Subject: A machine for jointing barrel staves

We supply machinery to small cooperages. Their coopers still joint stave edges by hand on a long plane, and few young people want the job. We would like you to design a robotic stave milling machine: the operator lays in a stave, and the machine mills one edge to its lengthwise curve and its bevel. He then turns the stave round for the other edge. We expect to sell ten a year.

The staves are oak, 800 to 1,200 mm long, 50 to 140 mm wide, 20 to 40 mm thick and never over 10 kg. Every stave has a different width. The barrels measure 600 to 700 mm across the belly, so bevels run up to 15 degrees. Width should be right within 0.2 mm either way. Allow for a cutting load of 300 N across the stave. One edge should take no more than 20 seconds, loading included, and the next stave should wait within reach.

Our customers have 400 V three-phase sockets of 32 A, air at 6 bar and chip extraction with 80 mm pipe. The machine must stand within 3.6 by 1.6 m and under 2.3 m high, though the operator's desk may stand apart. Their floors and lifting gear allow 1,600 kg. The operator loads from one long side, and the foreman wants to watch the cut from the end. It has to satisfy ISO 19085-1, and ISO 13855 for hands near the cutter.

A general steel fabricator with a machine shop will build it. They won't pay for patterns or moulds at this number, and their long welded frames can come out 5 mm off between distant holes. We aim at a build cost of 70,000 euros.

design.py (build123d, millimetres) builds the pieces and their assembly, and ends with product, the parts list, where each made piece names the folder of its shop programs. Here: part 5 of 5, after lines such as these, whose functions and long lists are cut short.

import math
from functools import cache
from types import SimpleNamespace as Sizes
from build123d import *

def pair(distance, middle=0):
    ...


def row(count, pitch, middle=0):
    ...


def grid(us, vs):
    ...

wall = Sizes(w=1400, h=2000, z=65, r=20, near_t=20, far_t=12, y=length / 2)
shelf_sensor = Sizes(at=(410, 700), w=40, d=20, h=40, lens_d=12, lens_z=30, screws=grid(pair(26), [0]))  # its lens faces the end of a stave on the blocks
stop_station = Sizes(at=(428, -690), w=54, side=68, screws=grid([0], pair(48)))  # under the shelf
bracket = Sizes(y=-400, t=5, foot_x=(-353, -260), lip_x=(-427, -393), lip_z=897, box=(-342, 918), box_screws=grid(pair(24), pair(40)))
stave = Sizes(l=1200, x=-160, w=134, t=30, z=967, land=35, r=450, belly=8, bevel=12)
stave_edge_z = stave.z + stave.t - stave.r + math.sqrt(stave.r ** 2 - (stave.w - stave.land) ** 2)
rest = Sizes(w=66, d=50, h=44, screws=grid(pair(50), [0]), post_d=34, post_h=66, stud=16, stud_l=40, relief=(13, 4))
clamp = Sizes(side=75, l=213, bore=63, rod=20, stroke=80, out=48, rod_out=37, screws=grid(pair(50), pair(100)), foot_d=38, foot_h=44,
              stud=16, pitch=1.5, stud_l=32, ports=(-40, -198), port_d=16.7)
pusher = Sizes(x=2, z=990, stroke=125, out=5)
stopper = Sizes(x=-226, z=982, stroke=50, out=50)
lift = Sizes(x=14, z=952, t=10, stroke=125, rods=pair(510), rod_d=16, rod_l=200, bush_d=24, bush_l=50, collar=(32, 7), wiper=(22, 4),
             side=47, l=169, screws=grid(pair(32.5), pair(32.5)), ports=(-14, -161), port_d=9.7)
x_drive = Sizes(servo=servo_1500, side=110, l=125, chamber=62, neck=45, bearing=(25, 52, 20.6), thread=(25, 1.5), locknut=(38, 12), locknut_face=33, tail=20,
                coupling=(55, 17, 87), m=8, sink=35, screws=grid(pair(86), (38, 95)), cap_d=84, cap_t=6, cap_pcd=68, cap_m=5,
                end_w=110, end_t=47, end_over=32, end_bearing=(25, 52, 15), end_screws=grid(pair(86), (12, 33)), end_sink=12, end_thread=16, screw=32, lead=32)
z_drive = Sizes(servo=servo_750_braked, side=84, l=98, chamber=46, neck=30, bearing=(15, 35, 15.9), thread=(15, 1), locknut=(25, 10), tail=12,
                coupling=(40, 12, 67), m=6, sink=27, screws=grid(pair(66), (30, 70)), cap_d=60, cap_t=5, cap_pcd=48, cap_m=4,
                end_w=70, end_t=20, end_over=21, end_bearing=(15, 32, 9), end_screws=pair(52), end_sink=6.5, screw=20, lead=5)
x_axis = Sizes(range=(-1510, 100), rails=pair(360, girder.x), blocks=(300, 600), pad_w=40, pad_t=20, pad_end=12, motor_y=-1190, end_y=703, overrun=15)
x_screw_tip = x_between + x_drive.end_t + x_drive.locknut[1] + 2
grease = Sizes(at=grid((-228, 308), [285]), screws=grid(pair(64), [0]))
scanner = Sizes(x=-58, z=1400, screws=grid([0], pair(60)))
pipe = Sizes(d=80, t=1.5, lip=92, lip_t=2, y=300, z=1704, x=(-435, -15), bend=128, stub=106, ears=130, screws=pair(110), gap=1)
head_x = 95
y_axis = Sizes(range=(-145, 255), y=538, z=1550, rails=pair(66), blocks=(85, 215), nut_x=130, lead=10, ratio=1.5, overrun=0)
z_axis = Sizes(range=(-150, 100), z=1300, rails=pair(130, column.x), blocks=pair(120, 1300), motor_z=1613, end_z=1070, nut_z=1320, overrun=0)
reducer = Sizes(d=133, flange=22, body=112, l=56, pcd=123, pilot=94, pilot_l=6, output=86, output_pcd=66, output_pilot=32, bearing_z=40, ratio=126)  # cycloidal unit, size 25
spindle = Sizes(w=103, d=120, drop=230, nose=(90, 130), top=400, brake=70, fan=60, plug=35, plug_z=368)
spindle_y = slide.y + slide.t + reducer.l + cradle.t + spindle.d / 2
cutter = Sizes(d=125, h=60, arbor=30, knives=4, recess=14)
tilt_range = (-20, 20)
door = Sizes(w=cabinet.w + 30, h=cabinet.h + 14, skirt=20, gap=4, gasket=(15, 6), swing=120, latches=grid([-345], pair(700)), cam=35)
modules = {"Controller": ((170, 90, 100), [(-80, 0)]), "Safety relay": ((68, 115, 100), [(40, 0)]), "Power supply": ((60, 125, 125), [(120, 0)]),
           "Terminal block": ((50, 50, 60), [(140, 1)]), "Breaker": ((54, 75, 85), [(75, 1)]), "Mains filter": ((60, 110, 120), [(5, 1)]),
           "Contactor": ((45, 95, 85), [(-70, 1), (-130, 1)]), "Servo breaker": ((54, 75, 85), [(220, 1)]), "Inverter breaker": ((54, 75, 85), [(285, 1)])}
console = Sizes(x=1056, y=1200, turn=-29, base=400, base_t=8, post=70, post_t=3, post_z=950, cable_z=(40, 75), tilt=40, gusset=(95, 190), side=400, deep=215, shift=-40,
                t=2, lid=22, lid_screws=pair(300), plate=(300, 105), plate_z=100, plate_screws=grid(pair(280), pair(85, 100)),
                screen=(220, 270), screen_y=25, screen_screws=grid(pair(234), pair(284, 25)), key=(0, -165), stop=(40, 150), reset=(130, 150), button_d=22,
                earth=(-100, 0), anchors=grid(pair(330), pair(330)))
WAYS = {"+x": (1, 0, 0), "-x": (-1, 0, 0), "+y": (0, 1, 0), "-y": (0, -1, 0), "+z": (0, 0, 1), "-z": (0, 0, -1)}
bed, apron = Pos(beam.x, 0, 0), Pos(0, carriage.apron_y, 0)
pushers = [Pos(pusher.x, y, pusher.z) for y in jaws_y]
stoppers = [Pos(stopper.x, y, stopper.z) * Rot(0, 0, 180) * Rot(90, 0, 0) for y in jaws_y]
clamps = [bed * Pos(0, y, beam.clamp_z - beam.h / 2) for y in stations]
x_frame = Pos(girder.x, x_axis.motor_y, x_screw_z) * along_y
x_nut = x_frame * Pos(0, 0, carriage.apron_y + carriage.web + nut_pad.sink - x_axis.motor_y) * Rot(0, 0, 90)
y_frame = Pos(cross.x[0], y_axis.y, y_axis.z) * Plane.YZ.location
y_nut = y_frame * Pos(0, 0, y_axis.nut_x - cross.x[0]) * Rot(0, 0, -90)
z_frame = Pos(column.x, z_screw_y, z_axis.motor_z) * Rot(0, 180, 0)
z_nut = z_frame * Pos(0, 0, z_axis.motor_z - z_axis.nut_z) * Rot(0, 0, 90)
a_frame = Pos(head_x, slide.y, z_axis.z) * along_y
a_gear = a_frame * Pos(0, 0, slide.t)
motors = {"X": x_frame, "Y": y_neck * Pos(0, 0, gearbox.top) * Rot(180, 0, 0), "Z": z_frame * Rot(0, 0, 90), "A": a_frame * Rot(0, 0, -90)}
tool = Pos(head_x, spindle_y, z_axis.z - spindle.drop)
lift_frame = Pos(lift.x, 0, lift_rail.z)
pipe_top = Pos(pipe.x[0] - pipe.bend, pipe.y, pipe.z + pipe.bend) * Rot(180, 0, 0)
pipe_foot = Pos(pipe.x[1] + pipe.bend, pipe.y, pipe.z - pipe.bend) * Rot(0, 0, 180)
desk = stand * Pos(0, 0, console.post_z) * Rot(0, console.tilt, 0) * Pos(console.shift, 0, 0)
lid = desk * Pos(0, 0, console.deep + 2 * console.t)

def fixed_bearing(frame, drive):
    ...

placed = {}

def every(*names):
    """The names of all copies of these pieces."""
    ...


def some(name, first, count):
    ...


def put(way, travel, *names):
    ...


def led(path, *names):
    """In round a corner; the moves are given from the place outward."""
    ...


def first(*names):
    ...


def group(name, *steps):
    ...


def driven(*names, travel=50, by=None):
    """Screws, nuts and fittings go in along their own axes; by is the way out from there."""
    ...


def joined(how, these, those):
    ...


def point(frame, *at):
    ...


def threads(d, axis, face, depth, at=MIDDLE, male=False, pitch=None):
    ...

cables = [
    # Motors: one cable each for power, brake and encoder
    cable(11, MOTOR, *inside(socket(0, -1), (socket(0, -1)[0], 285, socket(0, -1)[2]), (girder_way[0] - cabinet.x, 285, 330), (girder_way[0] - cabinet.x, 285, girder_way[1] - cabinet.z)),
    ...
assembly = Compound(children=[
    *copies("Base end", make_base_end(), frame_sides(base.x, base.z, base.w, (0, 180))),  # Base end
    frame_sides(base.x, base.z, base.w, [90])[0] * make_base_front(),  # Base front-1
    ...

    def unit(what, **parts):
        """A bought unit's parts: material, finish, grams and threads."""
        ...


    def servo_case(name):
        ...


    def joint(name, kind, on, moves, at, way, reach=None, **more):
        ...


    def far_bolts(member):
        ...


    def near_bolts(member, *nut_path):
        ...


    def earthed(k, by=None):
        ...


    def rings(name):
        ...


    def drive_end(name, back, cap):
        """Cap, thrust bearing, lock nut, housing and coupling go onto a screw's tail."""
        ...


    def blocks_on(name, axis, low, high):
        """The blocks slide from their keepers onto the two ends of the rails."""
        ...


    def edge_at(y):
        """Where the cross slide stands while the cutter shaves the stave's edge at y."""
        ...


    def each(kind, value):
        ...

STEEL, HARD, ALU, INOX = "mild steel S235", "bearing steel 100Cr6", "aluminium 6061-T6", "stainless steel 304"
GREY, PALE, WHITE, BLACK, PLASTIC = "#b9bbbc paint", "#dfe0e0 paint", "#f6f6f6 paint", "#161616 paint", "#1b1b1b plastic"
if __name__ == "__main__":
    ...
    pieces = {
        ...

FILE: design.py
        **unit("safety light curtain 24 V 5 W, type 4, 14 mm resolution, 1500 mm, with swivel brackets", Light_curtain=(ALU, BLACK, 2300)),
        **unit("safety laser scanner 24 V 4 W, 3 m field, PL d, with bracket", Floor_scanner=(ALU, "#8f9498 paint", 700)),
        **unit("industrial camera 24 V 3 W with 8 mm lens", Camera=(ALU, BLACK, 160, threads(4, "z", 0, 8, grid(pair(20), [0])))),
        **unit("LED bar lamp 24 V 6 W", Lamp=(ALU, "aluminium", 350, threads(4, "z", 0, 8, grid(pair(100), [0])))),
        **unit("LED work lamp 24 V 5 W", Work_lamp=(ALU, WHITE, 220)),
        **unit("spark detector 24 V 1 W, M6 stud", Spark_detector=(ALU, "#4a4a4a paint", 55, threads(6, "z", 0, 8, male=True))),
        **unit("grease distributor with nipple and two outlets", Grease_distributor=(STEEL, "blackened steel", 280, threads(6, "z", 0, 12, grease.screws))),
        **unit("laser profile sensor 24 V 4 W", Edge_scanner=(ALU, BLACK, 380, threads(4, "y", 0, 8, scanner.screws))),
        **unit("sensor distribution box 24 V, M12", Sensor_box=("PBT-GF30", PLASTIC, 180, threads(4, "y", 0, 13, bracket.box_screws))),
        **unit("diffuse photoelectric sensor 24 V 1 W, range 500 mm", Shelf_sensor=("PBT-GF30", PLASTIC, 25, threads(4, "z", 0, 10, shelf_sensor.screws))),
        **unit("emergency stop station 24 V, two break contacts", Station_button=("PA6", "#c0281e plastic", 30),
               Stop_station=("PC V0", "#dfe0e0 plastic", 160, threads(4, "z", 0, -10, stop_station.screws))),
        **unit("servo drive 400 V, 5 A, 15 A peak, EtherCAT, 24 V logic input, safe stop 1, safe torque off, safe position, braking resistor", Servo_drive=("PC-ABS V0", "#3c4043 plastic", 1700)),
        **unit("frequency inverter 400 V, 17 A, 24 V logic input, safe stop 1, safe torque off, braking resistor", Inverter=("PC-ABS V0", "#3c4043 plastic", 4200)),
        **unit("motion controller 24 V 25 W with EtherCAT, OPC UA and 32 inputs and outputs", Controller=("PC-ABS V0", "#8f9498 plastic", 900)),
        **unit("configurable safety relay 24 V, eight two-channel inputs, monitored reset, eight instant or delayed outputs of 2 A, PL d", Safety_relay=("PC-ABS V0", "#e3c220 plastic", 480)),
        **unit("power supply 400 V to 24 V 10 A, with input fuses and fused outputs", Power_supply=("PC-ABS V0", "#a9adb1 plastic", 950)),
        **unit("terminal block 5 x 6 mm2 with earth", Terminal_block=("PA6 V0", "#8f9498 plastic", 120)),
        **unit("mains inlet IEC 60309, 5-pole, 400 V 32 A", Mains_inlet=("PA6 V0", "#c0281e plastic", 260)),
        **unit("toothed lock washer DIN 6798 M6", Earth_washer=("spring steel", "zinc steel", 0.4)),
        **unit("crimped ring lug M6, 6 mm2", Earth_lug=("copper", "zinc steel", 4)),
        **unit("top-hat rail EN 60715 35 x 7.5 x 380", Top_hat_rail=("steel DC01", "zinc steel", 130)), **unit("top-hat rail EN 60715 35 x 7.5 x 530", Mains_rail=("steel DC01", "zinc steel", 180)),
        **unit("circuit breaker 3-pole C25", Breaker=("PA6 V0", "#e8e8e4 plastic", 380)),
        **unit("circuit breaker 3-pole C16", Servo_breaker=("PA6 V0", "#e8e8e4 plastic", 380)), **unit("circuit breaker 3-pole C20", Inverter_breaker=("PA6 V0", "#e8e8e4 plastic", 380)),
        **unit("mains filter 3 x 400 V 25 A", Mains_filter=("PC-ABS V0", "#a9adb1 plastic", 900)),
        **unit("contactor 3-pole 25 A, coil 24 V", Contactor=("PA6 V0", "#54585c plastic", 560)),
        **unit("main isolator switch 3-pole 400 V 32 A, lockable", Isolator_block=("PA6-GF30 V0", PLASTIC, 130),
               Isolator=("PA6-GF30 V0", "#c0281e plastic", 150, threads(console.button_d, "z", 0, -14, male=True, pitch=1))),
        **unit("mode selector switch 24 V, 22 mm", Mode_switch_block=("PA6 V0", PLASTIC, 30),
               Mode_switch=("PA6", PLASTIC, 40, threads(console.button_d, "z", 0, -14, male=True, pitch=1))),
        **unit("emergency stop button 24 V, 22 mm, two break contacts", Stop_button_block=("PA6 V0", PLASTIC, 30),
               Stop_button=("PA6", "#c0281e plastic", 60, threads(console.button_d, "z", 0, -14, male=True, pitch=1))),
        **unit("reset push button 24 V, 22 mm, one make contact", Reset_button_block=("PA6 V0", PLASTIC, 30),
               Reset_button=("PA6", "#2456a8 plastic", 35, threads(console.button_d, "z", 0, -14, male=True, pitch=1))),
        **unit("panel nut M22x1", Switch_nut=("PA6-GF30", PLASTIC, 3, threads(console.button_d, "z", 0, 6, pitch=1))),
        **unit("cable gland M25", Cable_gland=("PA6", "#8f9498 plastic", 20, threads(25, "z", 0, -10, male=True, pitch=1.5))),
        **unit("gland lock nut M25x1.5", Gland_nut=("PA6", "#8f9498 plastic", 3, threads(25, "z", 0, 5, pitch=1.5))),
        **unit("filter fan 24 V 8 W, 100 m3/h", Filter_fan=("ABS V0", "#c9cbcc plastic", 600)), **unit("outlet filter grille 150", Outlet_filter=("ABS V0", "#c9cbcc plastic", 180)),
        **unit("touch panel 12 inch, 24 V 15 W, with browser", Touch_panel=(ALU, "#b4b6b8 paint", 2300, threads(4, "z", 0, 5, console.screen_screws))),
        "Stave": {"bought": "oak stave 1200 x 140 x 30", "material": "oak", "finish": "oak", "prop": True},
    }
    pieces["X ball screw"]["threads"] += threads(x_drive.thread[0], "z", x_screw_tip, -x_drive.end_thread, male=True, pitch=x_drive.thread[1])
    pieces["Rest post"]["threads"] = threads(rest.stud, "z", -rest.post_h - 4, 4 - rest.stud_l, male=True)
    pieces["Rest base"]["threads"] = threads(rest.stud, "z", rest.h, -rest.h)

    on_lift = ("Lift bar", "Support finger", "Finger screw", "Lift piston", "Guide rod", "Lift bar screw", "Jaw cylinder", "Jaw cylinder screw")
    joints = [
        # X ends on its buffers, Y and Z on their stop pins; from the absolute encoders, the controller keeps X 20 and Y and Z 5 short of them.
        # The X stop pins stand past the buffers' stroke, and keep the carriage on its rails while the screw is out.
        joint("X", "slide", "frame", "carriage", x_nut, "+y", x_axis.range),
        joint("Y", "slide", "carriage", "cross slide", y_nut, "+x", y_axis.range),
        joint("Z", "slide", "cross slide", "head slide", z_nut, "+z", z_axis.range),
        joint("A", "hinge", "head slide", "head", a_gear * Pos(0, 0, 34), "+y", tilt_range),
        joint("spindle", "hinge", "head", "cutter", tool * Pos(0, 0, spindle.drop), "+z"),
        joint("X screw", "hinge", "frame", "X screw", fixed_bearing(x_frame, x_drive), "+y"),
        joint("Y screw", "hinge", "carriage", "Y screw", y_frame, "+x"),
        joint("Y motor", "hinge", "carriage", "Y rotor", motors["Y"], "+z"),
        joint("Z screw", "hinge", "cross slide", "Z screw", fixed_bearing(z_frame, z_drive), "+z"),
        joint("A motor", "hinge", "head slide", "A rotor", a_frame, "+y"),
        joint("stave", "slide", "frame", "stave", bed * Pos(0, 0, stave.z), (1, 0, 0.15), (0, 1000), loose=True,
              after={**{f"clamp {k}": clamp.out for k in (1, 2, 3)}, **{f"jaw {k}": pusher.out for k in (1, 2)}, "lift": -lift.stroke}),
        joint("lift", "slide", "frame", "jaw lift", lift_frame, "+z", (-lift.stroke, 0), after={f"jaw {k}": pusher.out for k in (1, 2)}),
        *[joint(f"jaw {k}", "slide", "jaw lift", f"jaw {k}", at, "+x", (pusher.out - pusher.stroke, pusher.out)) for k, at in enumerate(pushers, 1)],
        *[joint(f"stop {k}", "slide", "frame", f"stop {k}", at, "+x", (-stopper.stroke, 0)) for k, at in enumerate(stoppers, 1)],
        *[joint(f"clamp {k}", "slide", "frame", f"clamp {k}", at, "+z", (-stave.t, clamp.out)) for k, at in enumerate(clamps, 1)],
        joint("door", "hinge", "frame", "door", placed["Wall leaf"][0], "-z", (0, door.swing), after={f"latch {k}": 90 for k in (1, 2)}, holds_by="hand"),
        *[joint(f"latch {k}", "hinge", "door", f"latch {k}", at, "+y", (0, 90), holds_by=[f"Latch cam-{k}", f"Latch housing-{k}"]) for k, at in enumerate(placed["Latch cam"], 1)],
    ]

    # The cutter leans by the bevel, and meets the middle of the edge 10 below its own centre.
    lean = math.radians(stave.bevel)
    up_the_edge, off_the_edge = spindle.drop + 10 - stave.t / 2, cutter.d / 2 + 0.8
    cut_y = stave.x + stave.w + up_the_edge * math.sin(lean) + off_the_edge * math.cos(lean) - head_x
    cut_z = round(stave_edge_z + up_the_edge * math.cos(lean) - off_the_edge * math.sin(lean) - z_axis.z, 1)
    cut_stations = row(5, -320, 20)

    product = {
        "name": "Robotic stave milling machine",
        "yearly": 10,
        "pieces": pieces,
        "bodies": {
            "frame": every("Far wall"),
            "carriage": every("Left carriage plate", "Right carriage plate", "Apron", "Skirt", "Carriage rib", "Left hanger", "Right hanger", "Carriage gusset", "Beam lug", "Lug screw", "Lug dowel",
                              "Tow arm", "Energy chain bend", "Tow screw", "Cable holder", "Holder screw", "Edge scanner", "Scanner screw", "Dust pipe", "Pipe bend", "Pipe mouth",
                              *some("Pull ring", 0, 8), *some("Ring screw", 0, 8), "Carriage lip", "Cable boom", "Grease distributor", "Distributor screw",
                              "Nut pad", "Conduit gland-1", "Conduit nut-1", "Hose cuff-1",
                              "Pipe cap", "Pipe cap screw", "X guide block", "Block pad", "X block screw", "X ball nut", "X nut screw", "Cross beam", "Cross cap", "Cross cap screw", "Y rail",
                              "Y rail screw", "Y stop pin", "Y gearbox", "Y gearbox neck", "Gearbox screw", "Y end outer ring", *servo_case("Y"), "Y servo screw"),
            "cross slide": every("Saddle", "Y guide block", "Y block screw", "Y ball nut", "Y nut housing", "Y nut screw", "Y nut housing screw", "Column", "Column screw", "Column dowel", "Z rail",
                                 "Z rail screw", "Z stop pin", "Z drive housing", "Z end housing", "Z housing screw", "Z bearing cap", "Z cap screw", "Z thrust outer ring", "Z end outer ring",
                                 *servo_case("Z"), "Z servo screw", "Cable arm", "Cable arm screw", *some("Conduit gland", 1, 2), *some("Conduit nut", 1, 2)),
            "head slide": every("Head plate", "Z guide block", "Z block screw", "Z ball nut", "Z nut housing", "Z nut screw", "Z nut housing screw", *servo_case("A"), "A servo screw",
                                "Motor seal", "Reducer seal", "Reducer case", "Reducer screw", "Head bracket", "Head bracket screw", "Conduit gland-4", "Conduit nut-4"),
            "head": every("Cradle", "Reducer carrier", "Cradle screw", "Spindle", "Spindle brake", "Spindle fan", "Spindle screw",
                          "Cutter hood", "Hood floor", "Hood lid", "Hood spigot", "Hood screw", "Hose cuff-2"),
            "cutter": every("Spindle shaft", "Tool holder", "Cutter", "Arbor nut"),
            **{f"{n} screw": every(*(f"{n} {p}" for p in ("ball screw", "thrust inner ring", "end inner ring", "lock nut", "coupling", "rotor"))) for n in "XZ"},
            "Y screw": every("Y ball screw", "Y draw screw", "Y gearbox output", "Y end inner ring"),
            "Y rotor": every("Y rotor", "Y gearbox input"),
            "A rotor": every("A rotor", "Input gear", "Input gear screw"),
            "stave": every("Stave"),
            "jaw lift": every(*on_lift),
            **{f"jaw {k}": [f"Jaw piston-{k}", f"Jaw pad-{k}", *some("Pad screw", 2 * k - 2, 2)] for k in (1, 2)},
            **{f"stop {k}": [f"Stop piston-{k}", f"Jaw pad-{k + 2}", *some("Pad screw", 2 * k + 2, 2)] for k in (1, 2)},
            **{f"clamp {k}": [f"Clamp piston-{k}", f"Clamp foot-{k}"] for k in (1, 2, 3)},
            "door": every("Cabinet cover", "Door gasket", "Door leaf", *some("Hinge screw", 4, 4), *some("Hinge nut", 4, 4), "Latch housing", "Latch nut", "Filter fan", "Outlet filter",
                          "Fan screw", "Fan nut", "Earth stud-1", "Earth lug-2", "Earth washer-2", "Earth nut-1"),
            **{f"latch {k}": [f"Latch cam-{k}"] for k in (1, 2)},
        },
        # Steel is MIG welded, stainless sheet TIG welded.
        "joins": sum((joined("weld", *two) for two in (
            *((f"Foot pad-{k + 1}", f"Base end-{k // 2 + 1}") for k in range(4)),
            ("Base end", "Base front"), ("Base end", "Base back"), ("Tray end", "Tray side-1"), ("Tray end", "Tray side-2"),
            ("Hopper end", "Hopper side-1"), ("Hopper end", "Hopper side-2"), ("Hopper floor", "Hopper side"), ("Hopper floor", "Hopper end"), ("Hopper outlet", "Hopper floor"),
            ("Bed beam", "Near flange-1"), ("Bed beam", "Far flange-1"), ("Bed beam", "Cheek"), ("Bed beam", "Shelf arm"), ("Bed beam", "Outrigger"),
            ("Lift rail", "Cheek"), ("Shelf rail", "Shelf post"), *(("Cutter hood", n) for n in ("Hood floor", "Hood lid", "Hood spigot")),
            ("Shelf arm", "Shelf post"), ("Shelf", "Shelf post"), ("Shelf", "Shelf guard"), ("Clamp beam", "Near flange-2"), ("Clamp beam", "Far flange-2"),
            ("Chain beam", "Near flange-3"), ("Chain beam", "Chain flange"), ("Chain beam", "Chain trough"),
            *(("Girder", n) for n in ("Girder rib", "Girder lid", "Gable", "Rail pad", "Motor pad", "Bearing pad")), ("Girder lid", "Gable"),
            *(("Apron", n) for n in ("Left hanger", "Right hanger", "Left carriage plate", "Right carriage plate", "Carriage gusset", "Carriage rib", "Tow arm", "Nut pad")),
            ("Block pad-1", "Left carriage plate"), ("Block pad-2", "Right carriage plate"),
            ("Left hanger", "Left carriage plate"), ("Right hanger", "Right carriage plate"), ("Carriage gusset-1", "Left carriage plate"), ("Carriage gusset-2", "Right carriage plate"),
            ("Carriage lip", "Left carriage plate"), ("Cable boom", "Right carriage plate"), ("Beam lug-1", "Left hanger"), ("Beam lug-2", "Right hanger"), ("Skirt", "Right hanger"), ("Skirt", "Carriage rib"),
            ("Cabinet", "Cabinet roof"), ("Cabinet", "Cabinet floor"), ("Cabinet sill-1", "Cabinet floor"), ("Cabinet sill-2", "Cabinet roof"),
            ("Console post", "Console base"), ("Console post", "Console gusset"), ("Console base", "Console gusset"), ("Console post", "Console box"))), [])
        + sum((joined("press", *two) for two in (
            ("Guide bush", "Lift rail"), ("Rod wiper", "Guide bush"), ("Lug dowel", "Cross beam"), ("Column dowel", "Saddle"), ("Board standoff", "Mounting plate"),
            *zip(every("Hinge nut"), ["Cabinet"] * 4 + ["Cabinet cover"] * 4), ("Chain nut", "Chain trough"),
            ("Panel nut", "Upper panel"), ("Girder nut", "Girder"), ("Detector nut", "Girder"), ("Rack nut", "Mounting plate"), ("Fan nut", "Cabinet cover"), ("Inlet nut", "Cabinet floor"),
            ("Console nut", "Console box"), ("Earth stud-1", "Cabinet cover"), ("Earth stud-2", "Console box"), ("Earth stud-3", "Cabinet"),
            *((f"{n} end inner ring", f"{n} ball screw") for n in "YZ"),  # on k6 journals; the outer rings float in H7 seats
            ("Tool holder", "Spindle shaft"),
            *zip(every("Grommet"), ("Bed beam", *["Clamp beam"] * 2, "Chain beam", *["Girder"] * 2, *["Console post"] * 2, "Bed beam")), ("Girder grommet", "Girder"),
            *zip(every("Wall grommet"), (*["Cabinet"] * 3, "Mounting plate", "Console box")), ("Chain grommet", "Cabinet"))), [])
        + sum((joined("clamp", *two) for two in (
            *((f"{n} coupling", f"{n} {shaft}") for n in "XZ" for shaft in ("rotor", "ball screw")), ("Y gearbox input", "Y rotor"),
            ("Pipe cap", "Dust pipe"), ("Hose cuff-1", "Pipe mouth"), ("Hose cuff-2", "Hood spigot"),
            *((f"Pull ring-{2 * ring - half}", n) for half in (0, 1) for ring, n in ((1, "Dust pipe"), (1, "Pipe bend-1"), (2, "Dust pipe"), (2, "Pipe bend-2"), (3, "Pipe bend-2"),
                                                                                    (3, "Pipe mouth"), (4, "Pipe bend-1"), (5, "Hopper outlet"))))), [])
        + joined("glue", "Door gasket", "Cabinet cover") + joined("glue", "X buffer-1", "X bearing cap") + joined("glue", "X buffer-2", "X end housing")
        + [[copy, every("Top hat rail", "Mains rail")[rail], "snap"] for n, (_, at) in modules.items() for copy, (_, rail) in zip(every(n), at)],
        "joints": joints,
        "stops": [{"joint": "X", "at": at, "between": ["X ball nut-1", buffer]} for at, buffer in zip(x_axis.range, every("X buffer"))]
        + [{"joint": n, "at": axis.range[k], "between": [f"{n} guide block-{k + 3}", f"{n} stop pin-{k + 1}"]} for n, axis in (("Y", y_axis), ("Z", z_axis)) for k in (0, 1)]
        + [{"joint": f"clamp {k}", "at": -stave.t, "between": [f"Clamp foot-{k}", f"Rest post-{k}"]} for k in (1, 2, 3)],
        "couples": [
            *[{"follows": f"{n} screw", "drive": n, "ratio": -360 / lead, "between": [f"{n} ball screw-1", f"{n} ball nut-1"], "unit": True}
              for n, lead in (("X", x_drive.lead), ("Y", y_axis.lead), ("Z", z_drive.lead))],
            {"follows": "Y motor", "drive": "Y screw", "ratio": y_axis.ratio, "between": ["Y gearbox input-1", "Y gearbox output-1"], "unit": True},
            {"follows": "A motor", "drive": "A", "ratio": reducer.ratio, "between": ["Input gear-1", "Reducer carrier-1"], "unit": True},
        ],
        # Ball screws pass 90% of the motor's work, the bevel gears 95%, the cycloidal unit 75%; cylinders work at 6 bar, the jaws at 4.
        "drives": [
            {"joint": "X", "by": every("X servo", "X rotor"), "rated": 840, "peak": 2500, "speed": 667},
            {"joint": "Y", "by": every("Y servo", "Y rotor"), "rated": 1900, "peak": 5700, "speed": 333},
            {"joint": "Z", "by": every("Z servo", "Z rotor"), "rated": 2700, "peak": 8000, "speed": 250, "brake": True},
            {"joint": "A", "by": every("A servo", "A rotor"), "rated": 120, "peak": 360, "speed": 60, "brake": True},
            {"joint": "spindle", "by": every("Spindle", "Spindle shaft"), "rated": 6.1, "peak": 9, "speed": 8500 * 6},
            {"joint": "lift", "by": every("Lift cylinder", "Lift piston"), "rated": 410, "peak": 480, "speed": 200},
            *[{"joint": f"{n.lower()} {k}", "by": [f"{n} cylinder-{k}", f"{n} piston-{k}"], "rated": rated, "peak": peak, "speed": speed}
              for n, count, rated, peak, speed in (("Jaw", 2, 225, 250, 250), ("Stop", 2, 340, 375, 150), ("Clamp", 3, 1750, 1865, 200)) for k in range(1, count + 1)],
        ],
        "tools": [{"on": "Cutter-1", "at": tuple(tool.position), "payload_kg": 10}],
        "carries": [{"on": every("Rest post"), "newtons": 3 * 1865 + 100}],
        # 400 V three-phase, 25 A, in 4 mm2: mains inlet, terminal block (earth to frame, cabinet, door and console), isolator, C25 breaker, filter, two contactors in series.
        #   From there in 2.5 mm2: a C16 breaker to the four servo drives (11 A), and a C20 breaker to the inverter (12 A).
        # 24 V, 10 A, from the power supply behind the filter: controller 1 A, touch panel 0.7, safety relay and contactor coils 0.8, curtains and floor scanner 0.6, fan 0.3,
        #   sensors and lamps 0.8, dump valve 0.1, the five drives' logic 2, spindle brake 1.3, output board 1.2 (four valves of 0.08 A, two brakes of 0.42 A).
        # X servo and encoder (4.7 A, 14 A peak): X drive, cable through the girder.
        # Y and Z servos (2.4 A, 7 A peak) and A servo (1.4 A, 4 A peak) with their encoders: own drives, cables through chain beam, energy chain and conduits.
        # Z and A brakes: outputs 2 and 1 of the board, into the brake pair of the motor's cable at the drive's plug.
        # Spindle (12 A), with fan and thermal switch: inverter, cable as above; its brake: an output of the safety relay, into that cable's brake pair.
        # Valves: outputs 3 to 6 of the board, cable through the chain beam. Touch panel: Ethernet from the controller, 24 V by the console cable.
        # Controller inputs: edge scanner (energy chain), camera, lamp and the clamps' reed switches (clamp beam), shelf sensor and the other reed switches (sensor box, bed beam),
        #   work lamp and spark detector (girder).
        # Safety relay inputs: stop button, reset button and mode switch (console cable), stop station (bed beam), light curtains and floor scanner (girder), the drives' safe position.
        #   Its eighth input is the pressure switch (chain beam): under 5.5 bar the spindle doesn't start, and a cut is stopped.
        #   Curtain or scanner: two-channel safe stop 1 to all five drives, the spindle's spring brake closes, and the air is dumped (chain beam); check valves hold clamps and lift.
        #   The brake alone stops the cutter in 0.33 s, which asks for 530 mm (ISO 13855): the spindle may run only with the cutter's centre at x < 95, its hood's mouth 585 from the curtain.
        #   After 0.25 s the board's supply opens, so that the Z and A brakes have closed when torque goes off at 0.35 s; mains, logic and bus stay up.
        #   A stop button also opens both contactors. Nothing starts again until the scanner's field is clear and the reset button is pressed.
        "cables": cables,
        # Screws of the moving links and of the fixture go in with medium thread locker.
        # Each first rail is set straight by dial gauge; the second rail and the screw's housings are tightened where its blocks lead them.
        # The X end bearings slide on an h5 journal. Their housing is pushed out against the lock nut, backed off 24 degrees, and bolted down;
        #   the nut is then tightened home and locked, which pretensions the screw by 0.1 for its growth when warm.
        "order": sum([
            group("base", first("Base end-2"), put("+x", 120, "Base front"), put("-x", 120, "Base back"), put("-y", 120, "Base end-1"), put("+z", 100, "Foot pad"),
                  put("-z", 100, "Levelling foot"), driven("Foot nut", travel=90)),
            group("tray", first("Tray end-2"), put("+x", 120, "Tray side-1"), put("-x", 120, "Tray side-2"), put("-y", 120, "Tray end-1")),
            group("hopper", first("Hopper side-1"), put("+y", 200, "Hopper end-1"), put("-y", 200, "Hopper end-2"), put("+x", 200, "Hopper side-2"), put("-z", 50, "Hopper floor"),
                  put("-z", 50, "Hopper outlet"), put("-x", 70, "Pull ring-9"), put("+x", 70, "Pull ring-10"), driven("Ring screw-9", "Ring screw-10")),
            group("bed", first("Bed beam"), put("-y", 50, "Near flange-1"), put("+y", 50, "Far flange-1"), put("+x", 50, "Cheek", "Shelf arm"), put("+z", 60, "Shelf post"),
                  put("+z", 50, "Shelf rail"), put("+z", 50, "Shelf"), put("-z", 50, "Shelf guard"), put("-x", 50, "Outrigger"), put("+z", 200, "Lift rail"), driven("Grommet-1", "Grommet-9"),
                  put("+z", 70, "Guide bush"), put("+z", 30, "Rod wiper"), put("-z", 200, "Lift cylinder", "Lift piston"), driven("Lift cylinder screw", "Lift check valve"),
                  put("+z", 30, "Shelf sensor"), put("-z", 30, "Stop station", "Station button"), driven("Shelf sensor screw", "Stop station screw")),
            group("clamp beam", first("Clamp beam"), put("-y", 50, "Near flange-2"), put("+y", 50, "Far flange-2"), put("-z", 50, "Clamp cylinder", "Clamp piston"), driven("Clamp screw"),
                  put("-z", 40, "Clamp foot"), driven("Check valve", *some("Grommet", 1, 2))),
            group("trough", first("Chain trough"), driven("Chain nut")),
            group("chain beam", first("Chain beam"), put("-y", 50, "Near flange-3"), put("+y", 50, "Chain flange"), put("+z", 50, "@trough"),
                  put("+z", 80, "Energy chain", "Energy chain bend"), driven("Chain screw", "Grommet-4")),
            group("upper panel", first("Upper panel"), driven("Panel nut")),
            group("air", first("Service panel"), put("+x", 30, "Air service unit", "Jaw regulator", "Valve", "Valve outlets"), driven("Valve screw"), put("-z", 20, "Air silencer"),
                  put("-x", 40, "Shut off valve", "Hatch"), driven("Shut off screw", "Hatch screw")),
            group("jaws", first("Lift bar"), put("-z", 30, "Support finger"), driven("Finger screw"),
                  put("+z", 30, "Jaw cylinder", "Jaw piston"), driven("Jaw cylinder screw"),
                  put("-x", 30, "Jaw pad-1", "Jaw pad-2"), driven(*some("Pad screw", 0, 4))),
            *[group(f"rest {k}", first(f"Rest post-{k}"), put("-z", 50, f"Rest nut-{k}")) for k in (1, 2, 3)],
            group("deck", first("Deck"), put("+z", 30, "Rest base"), driven("Rest screw", travel=70), *[put("+z", 50, f"@rest {k}") for k in (1, 2, 3)],
                  put("+z", 30, "Stool"), driven("Stool screw"), put("+z", 30, "Riser"), driven("Riser screw", travel=70), put("+z", 30, "Stop cylinder", "Stop piston"),
                  driven("Stop cylinder screw"), put("+x", 30, *some("Jaw pad", 2, 2)), driven(*some("Pad screw", 4, 4)), driven("Outer rest", "Outer rest pad", travel=120), driven("Outer rest nut", travel=110)),
            group("X cap", first("X bearing cap"), put("+y", 30, "X buffer-1")),
            group("X end", first("X end housing"), put("-y", 30, "X buffer-2"), *[put("+y", 40, *bearing) for bearing in zip(*map(every, rings("X end")))], put("+y", 30, "X end cap"), driven(*some("X cap screw", 4, 4))),
            group("carriage", first("Apron"), put("-y", 50, "Left hanger", "Right hanger", "Tow arm"), put("-x", 50, "Beam lug"), put("+y", 50, "Carriage gusset"),
                  put("+z", 70, "Left carriage plate", "Right carriage plate"), put("-y", 60, "Carriage rib"), put("+y", 60, "Skirt"),
                  put("-x", 30, "Carriage lip"), put("+y", 80, "Cable boom", "Nut pad"), put("+z", 30, "Block pad"), put("+z", 30, "Grease distributor"),
                  driven("Distributor screw", "Conduit gland-1"), driven("Conduit nut-1"),
                  put("+y", 30, "Cable holder", "Edge scanner"), driven("Holder screw", "Scanner screw"),
                  put("-y", 300, "X ball screw", "X ball nut"), driven("X nut screw"), drive_end("X", "-y", "@X cap"), put("+y", 80, "@X end"), put("+y", 30, "X lock nut-2"),
                  put("-y", 70, *servo_case("X"), "X rotor"), driven("X servo screw", travel=170)),
            group("Y screw", first("Y ball screw", "Y ball nut"), put("+x", 420, "Y nut housing"), driven("Y nut screw"), put("+x", 30, *rings("Y end"))),
            group("Z screw", first("Z ball screw", "Z ball nut"), put("-z", 300, "Z nut housing"), driven("Z nut screw"), drive_end("Z", "+z", "Z bearing cap"),
                  put("-z", 30, *rings("Z end")), put("-z", 40, "Z end housing")),
            group("cross beam", first("Cross beam"), put("+y", 50, "Y rail"), driven("Y rail screw"), put("+y", 120, "@Y screw"), blocks_on("Y", "x", 400, 400),
                  put("+x", 40, "Cross cap"), driven("Cross cap screw"), driven("Y stop pin"), put("-x", 80, "Y gearbox", "Y gearbox neck", "Y gearbox input", "Y gearbox output"),
                  driven("Gearbox screw", "Y draw screw", travel=140), put("+z", 60, *servo_case("Y"), "Y rotor"), driven("Y servo screw", travel=140),
                  put("+y", 40, "Saddle"), driven("Y block screw", "Y nut housing screw"), put("+y", 40, "Column"), driven("Column screw", travel=80), driven("Column dowel", travel=80),
                  put("+y", 50, "Z rail"), driven("Z rail screw"), blocks_on("Z", "z", 300, 350), driven("Z stop pin"), put("+y", 120, "@Z screw"), driven("Z housing screw", travel=110),
                  put("+z", 60, *servo_case("Z"), "Z rotor"), driven("Z servo screw", travel=160)),
            group("hood", first("Cutter hood"), put("-z", 30, "Hood floor"), put("+z", 50, "Hood lid"), put("-y", 30, "Hood spigot"), put("-y", 40, "Hose cuff-2")),
            group("cable arm", first("Cable arm"), driven(*some("Conduit gland", 1, 2)), driven("Conduit nut-2", travel=20, by=(0, 0, 80)), driven("Conduit nut-3", travel=110)),
            group("head", first("Head plate"), put("-y", 20, "Motor seal"), put("+y", 20, "Reducer seal"),
                  put("-y", 50, *servo_case("A"), "A rotor"), driven("A servo screw", travel=160), put("+y", 40, "Input gear"), driven("Input gear screw"),
                  put("+y", 40, "Reducer case", "Reducer carrier"), driven("Reducer screw", travel=70), put("+y", 30, "Cradle"), driven("Cradle screw"),
                  put("+y", 30, "Spindle", "Spindle brake", "Spindle fan", "Spindle shaft"), driven("Spindle screw", travel=35), put("-z", 50, "Tool holder"), put("-z", 80, "Cutter"), put("-z", 30, "Arbor nut"),
                  put("+x", 180, "@hood"), driven("Hood screw", travel=25)),
            group("pipe", first("Dust pipe"), put("-x", 30, "Pipe bend-1"), put("+x", 30, "Pipe bend-2"), put("-z", 30, "Pipe mouth"), put("-z", 40, "Hose cuff-1"),
                  put("+y", 70, *every("Pull ring")[0:8:2]), put("-y", 70, *every("Pull ring")[1:8:2]), driven(*some("Ring screw", 0, 8))),
            group("gantry", first("Girder"), put("+z", 220, "Girder nut", "Detector nut"), put("+z", 220, "Girder rib"), put("-z", 40, "Rail pad", "Motor pad", "Bearing pad"), put("-y", 50, "Gable-1"), put("+y", 50, "Gable-2"),
                  put("+z", 50, "Girder lid"), put("-z", 60, "X rail"), driven("X rail screw"), blocks_on("X", "y", 1620, 220), driven("X stop pin"),
                  put("-z", 100, "@carriage"), driven("X block screw"),
                  driven("X housing screw", travel=140), put("+y", 100, "@cross beam"), driven("Lug screw"), driven("Lug dowel"),
                  put("+y", 200, "@head"), driven("Z block screw", "Z nut housing screw", travel=30),
                  put("+y", 100, "Head bracket"), driven("Head bracket screw"), driven("Conduit gland-4"), driven("Conduit nut-4"), put("+y", 100, "@cable arm"), driven("Cable arm screw"),
                  put("-y", 120, "@pipe"), put("-y", 80, "Pipe cap"), driven("Pipe cap screw"), put("-z", 30, "Work lamp", "Spark detector"), driven("Lamp screw", "Girder grommet", *some("Grommet", 4, 2))),
            group("rack", first("Mounting plate"), put("-y", 30, "Board standoff", "Rack nut"), put("+y", 30, "Top hat rail", "Mains rail", "Servo drive", "Inverter", "Output board", "Wall grommet-4"),
                  driven("Top hat screw", "Drive screw", "Board screw"), put("+y", 30, *modules)),
            group("cabinet floor", first("Cabinet floor"), driven("Inlet nut")),
            group("cabinet", first("Cabinet"), driven(*some("Hinge nut", 0, 4), by=(0, 100, 0)), put("+x", 30, "Earth stud-3"), put("+z", 30, "Cabinet roof"), put("-z", 30, "@cabinet floor"),
                  put("+y", 30, "Cabinet sill"), earthed(3, (0, 300, 0)), driven("Cable gland", "Mains inlet"), driven("Inlet screw"), driven("Gland nut", by=(0, 200, 0))),
            group("cover", first("Cabinet cover"), driven("Fan nut", *some("Hinge nut", 4, 4)), put("+y", 30, "Earth stud-1"), earthed(1), driven("Filter fan", "Outlet filter", travel=70), driven("Fan screw"),
                  put("-y", 40, "Door gasket"), put("-y", 40, "Latch housing", "Latch cam"), driven("Latch nut"), put("+x", 120, "Wall leaf", "Door leaf"), driven(*some("Hinge screw", 4, 4))),
            group("camera box", first("Camera box"), put("+z", 30, "Camera", "Lamp"), driven("Camera screw")),
            group("lid", first("Console lid"), put(lid.z_axis.direction, 70, "Touch panel", "Mode switch"), driven("Touch panel screw", "Switch nut-2", travel=70),
                  driven("Mode switch block")),
            group("console box", first("Console box"), driven("Console nut", travel=20, by=tuple(250 * desk.z_axis.direction)), put(-desk.z_axis.direction, 30, "Earth stud-2")),
            group("console", first("Console base"), put("+z", 30, "Console post"), put("+z", 30, "Console gusset"), put("+z", 80, "@console box"),
                  earthed(2), driven("Wall grommet-5", travel=250), put(desk.x_axis.direction, 30, "Gland plate"),
                  driven("Gland plate screw", "Stop button", "Reset button", travel=60), driven(*some("Switch nut", 2, 2)), driven("Stop button block", "Reset button block", by=tuple(150 * desk.z_axis.direction)),
                  put(lid.z_axis.direction, 80, "@lid"), driven("Lid screw", *some("Grommet", 6, 2))),
            # Both walls are stood on the base and stiffened by the posts. Each member is then lowered between them, and bolted at both ends before it leaves the hoist.
            first("@base"), put("+y", 50, "Far wall"), far_bolts("base"), put("-y", 50, "Near wall"), near_bolts("base", (0, 0, 60), (1400, 0, 0)),
            put("+x", 100, "Post"), far_bolts("post"), near_bolts("post", (100, 0, 0)),
            put("+z", 1500, "@tray"), far_bolts("tray"), near_bolts("tray", (0, 0, -70), (1400, 0, 0)), put("+z", 2000, "@hopper"), driven("Hopper washer"), driven("Hopper screw"),
            put("+z", 1500, "@bed"), far_bolts("bed"), near_bolts("bed"), put("+z", 250, "@deck"), put("+z", 30, "End stop"), driven("Deck screw", "End stop screw"),
            # The bar is tightened on rods that already stand in their bushes, with the lift down.
            put("+z", 80, "Guide rod"), put("+z", 80, "@jaws"), driven("Lift bar screw"),
            put("-x", 100, "Side bracket"), driven("Bracket screw"), put("+z", 70, "Sensor box"), driven("Sensor box screw"), put("+z", 30, "Shelf block"), driven("Shelf screw"),
            put("+z", 1100, "@clamp beam"), far_bolts("clamp"), near_bolts("clamp"), put("+z", 700, "@chain beam"), far_bolts("chain"), near_bolts("chain"),
            put("+z", 1100, "@gantry"), far_bolts("girder"), near_bolts("girder", (0, 0, 250)), driven("Tow screw"), put("-x", 60, "Light curtain"),
            *[led([(-30, 0, 0), (0, way * 60, 0), (80, 0, 0)], *some("Curtain screw", k, 2)) for k, way in ((0, 1), (2, -1))], put("-x", 60, "@upper panel"),
            *[led([(0, way * 40, 0), (50, 0, 0), (0, 0, 480)], *some("Panel screw", k, 2)) for k, way in ((0, 1), (2, -1))],
            led([(-5, 0, 0), (0, 60, 0), (100, 0, 0)], "Floor scanner"), led([(-60, 0, 0), (0, 140, 0), (150, 0, 0)], "Floor scanner screw"),
            put("-x", 30, "Side pane"), put("-x", 150, "@air"), driven("Pane washer"), driven("Pane screw"),
            put("-y", 30, "@camera box"), driven("Box screw"), put("+y", 50, "@cabinet"), put("+y", 320, "Plate spacer", "Chain grommet", *some("Wall grommet", 0, 3)),
            put("+y", 320, "@rack"), driven("Cabinet bolt", "Earth lug-1"), driven("Earth washer-1"), driven("Earth screw"),
            driven("Isolator", travel=70), driven("Switch nut-1", travel=70, by=(0, 200, 0)), driven("Isolator block", by=(0, 200, 0)),
            led([(12, 0, 0), (0, 120, 0)], "@cover"), driven(*some("Hinge screw", 0, 4)), put("+x", 100, "@console"), put("+x", 800, "Chip pan"),
            [{"put": every("Stave"), "path": [(0, 0, clamp.out - 5), (900, 0, 0)],
              "aside": {**dict.fromkeys(every("Clamp foot", "Clamp piston"), (0, 0, clamp.out)),
                        **dict.fromkeys(every(*on_lift, "Jaw piston", *some("Jaw pad", 0, 2), *some("Pad screw", 0, 4)), (0, 0, -lift.stroke))}}],
        ], []),
        # The dowels' holes are drilled and reamed through both pieces, once these are set square and screwed tight.
        "tolerances": {"together": [["Saddle", "Column"], ["Beam lug", "Cross beam"]]},
        # The console is anchored to the floor on site; the chip pan stands loose on it
        "beside": every("Console base", "Chip pan"),
        # Push the stave to the stops, clamp, clear the jaws, mill the edge from end to end, finish it lightly on the way back, stop the cutter, go home, raise the fingers, release.
        "show": [
            {"move": {**each("clamp", clamp.out), **each("stop", -stopper.stroke), **each("jaw", pusher.out)}, "seconds": 0.5},
            {"move": {**each("stop", 0), **each("jaw", 0)}, "seconds": 0.4},
            {"move": each("clamp", 0), "seconds": 0.4},
            {"move": each("jaw", pusher.out), "seconds": 0.2},
            {"move": {"lift": -lift.stroke, "X": cut_stations[0] - spindle_y, "Y": edge_at(cut_stations[0]), "Z": cut_z, "A": stave.bevel, "spindle": -1000}, "seconds": 0.9},
            *[{"move": {"X": y - spindle_y, "Y": edge_at(y), "spindle": -1000 * (k + 2)}, "seconds": 1, "steady": True} for k, y in enumerate(cut_stations[1:] + cut_stations[-2::-1])],
            {"move": {"Y": 20, "spindle": -9400}, "seconds": 0.7},
            {"move": {"X": 0, "Y": 0, "Z": 0, "A": 0}, "seconds": 0.9},
            {"move": {"lift": 0}, "seconds": 0.7},
            {"move": each("clamp", clamp.out), "seconds": 0.4},
        ],
        "spec": {"grams": 1433000, "size": [None, None, wall.z + wall.h], "volts": 400, "watts": 12000,
                 "flows": [{"of": "air", "bar": 0.03, "in": point(pipe_foot, 0, 0, 10 - pipe.stub), "out": point(pipe_top, 0, 0, 10), "bore": 70}],
                 "loads": [{"on": "Cutter-1", "newtons": 300, "way": WAYS["+x"], "at": tuple(tool.position)}]},
    }
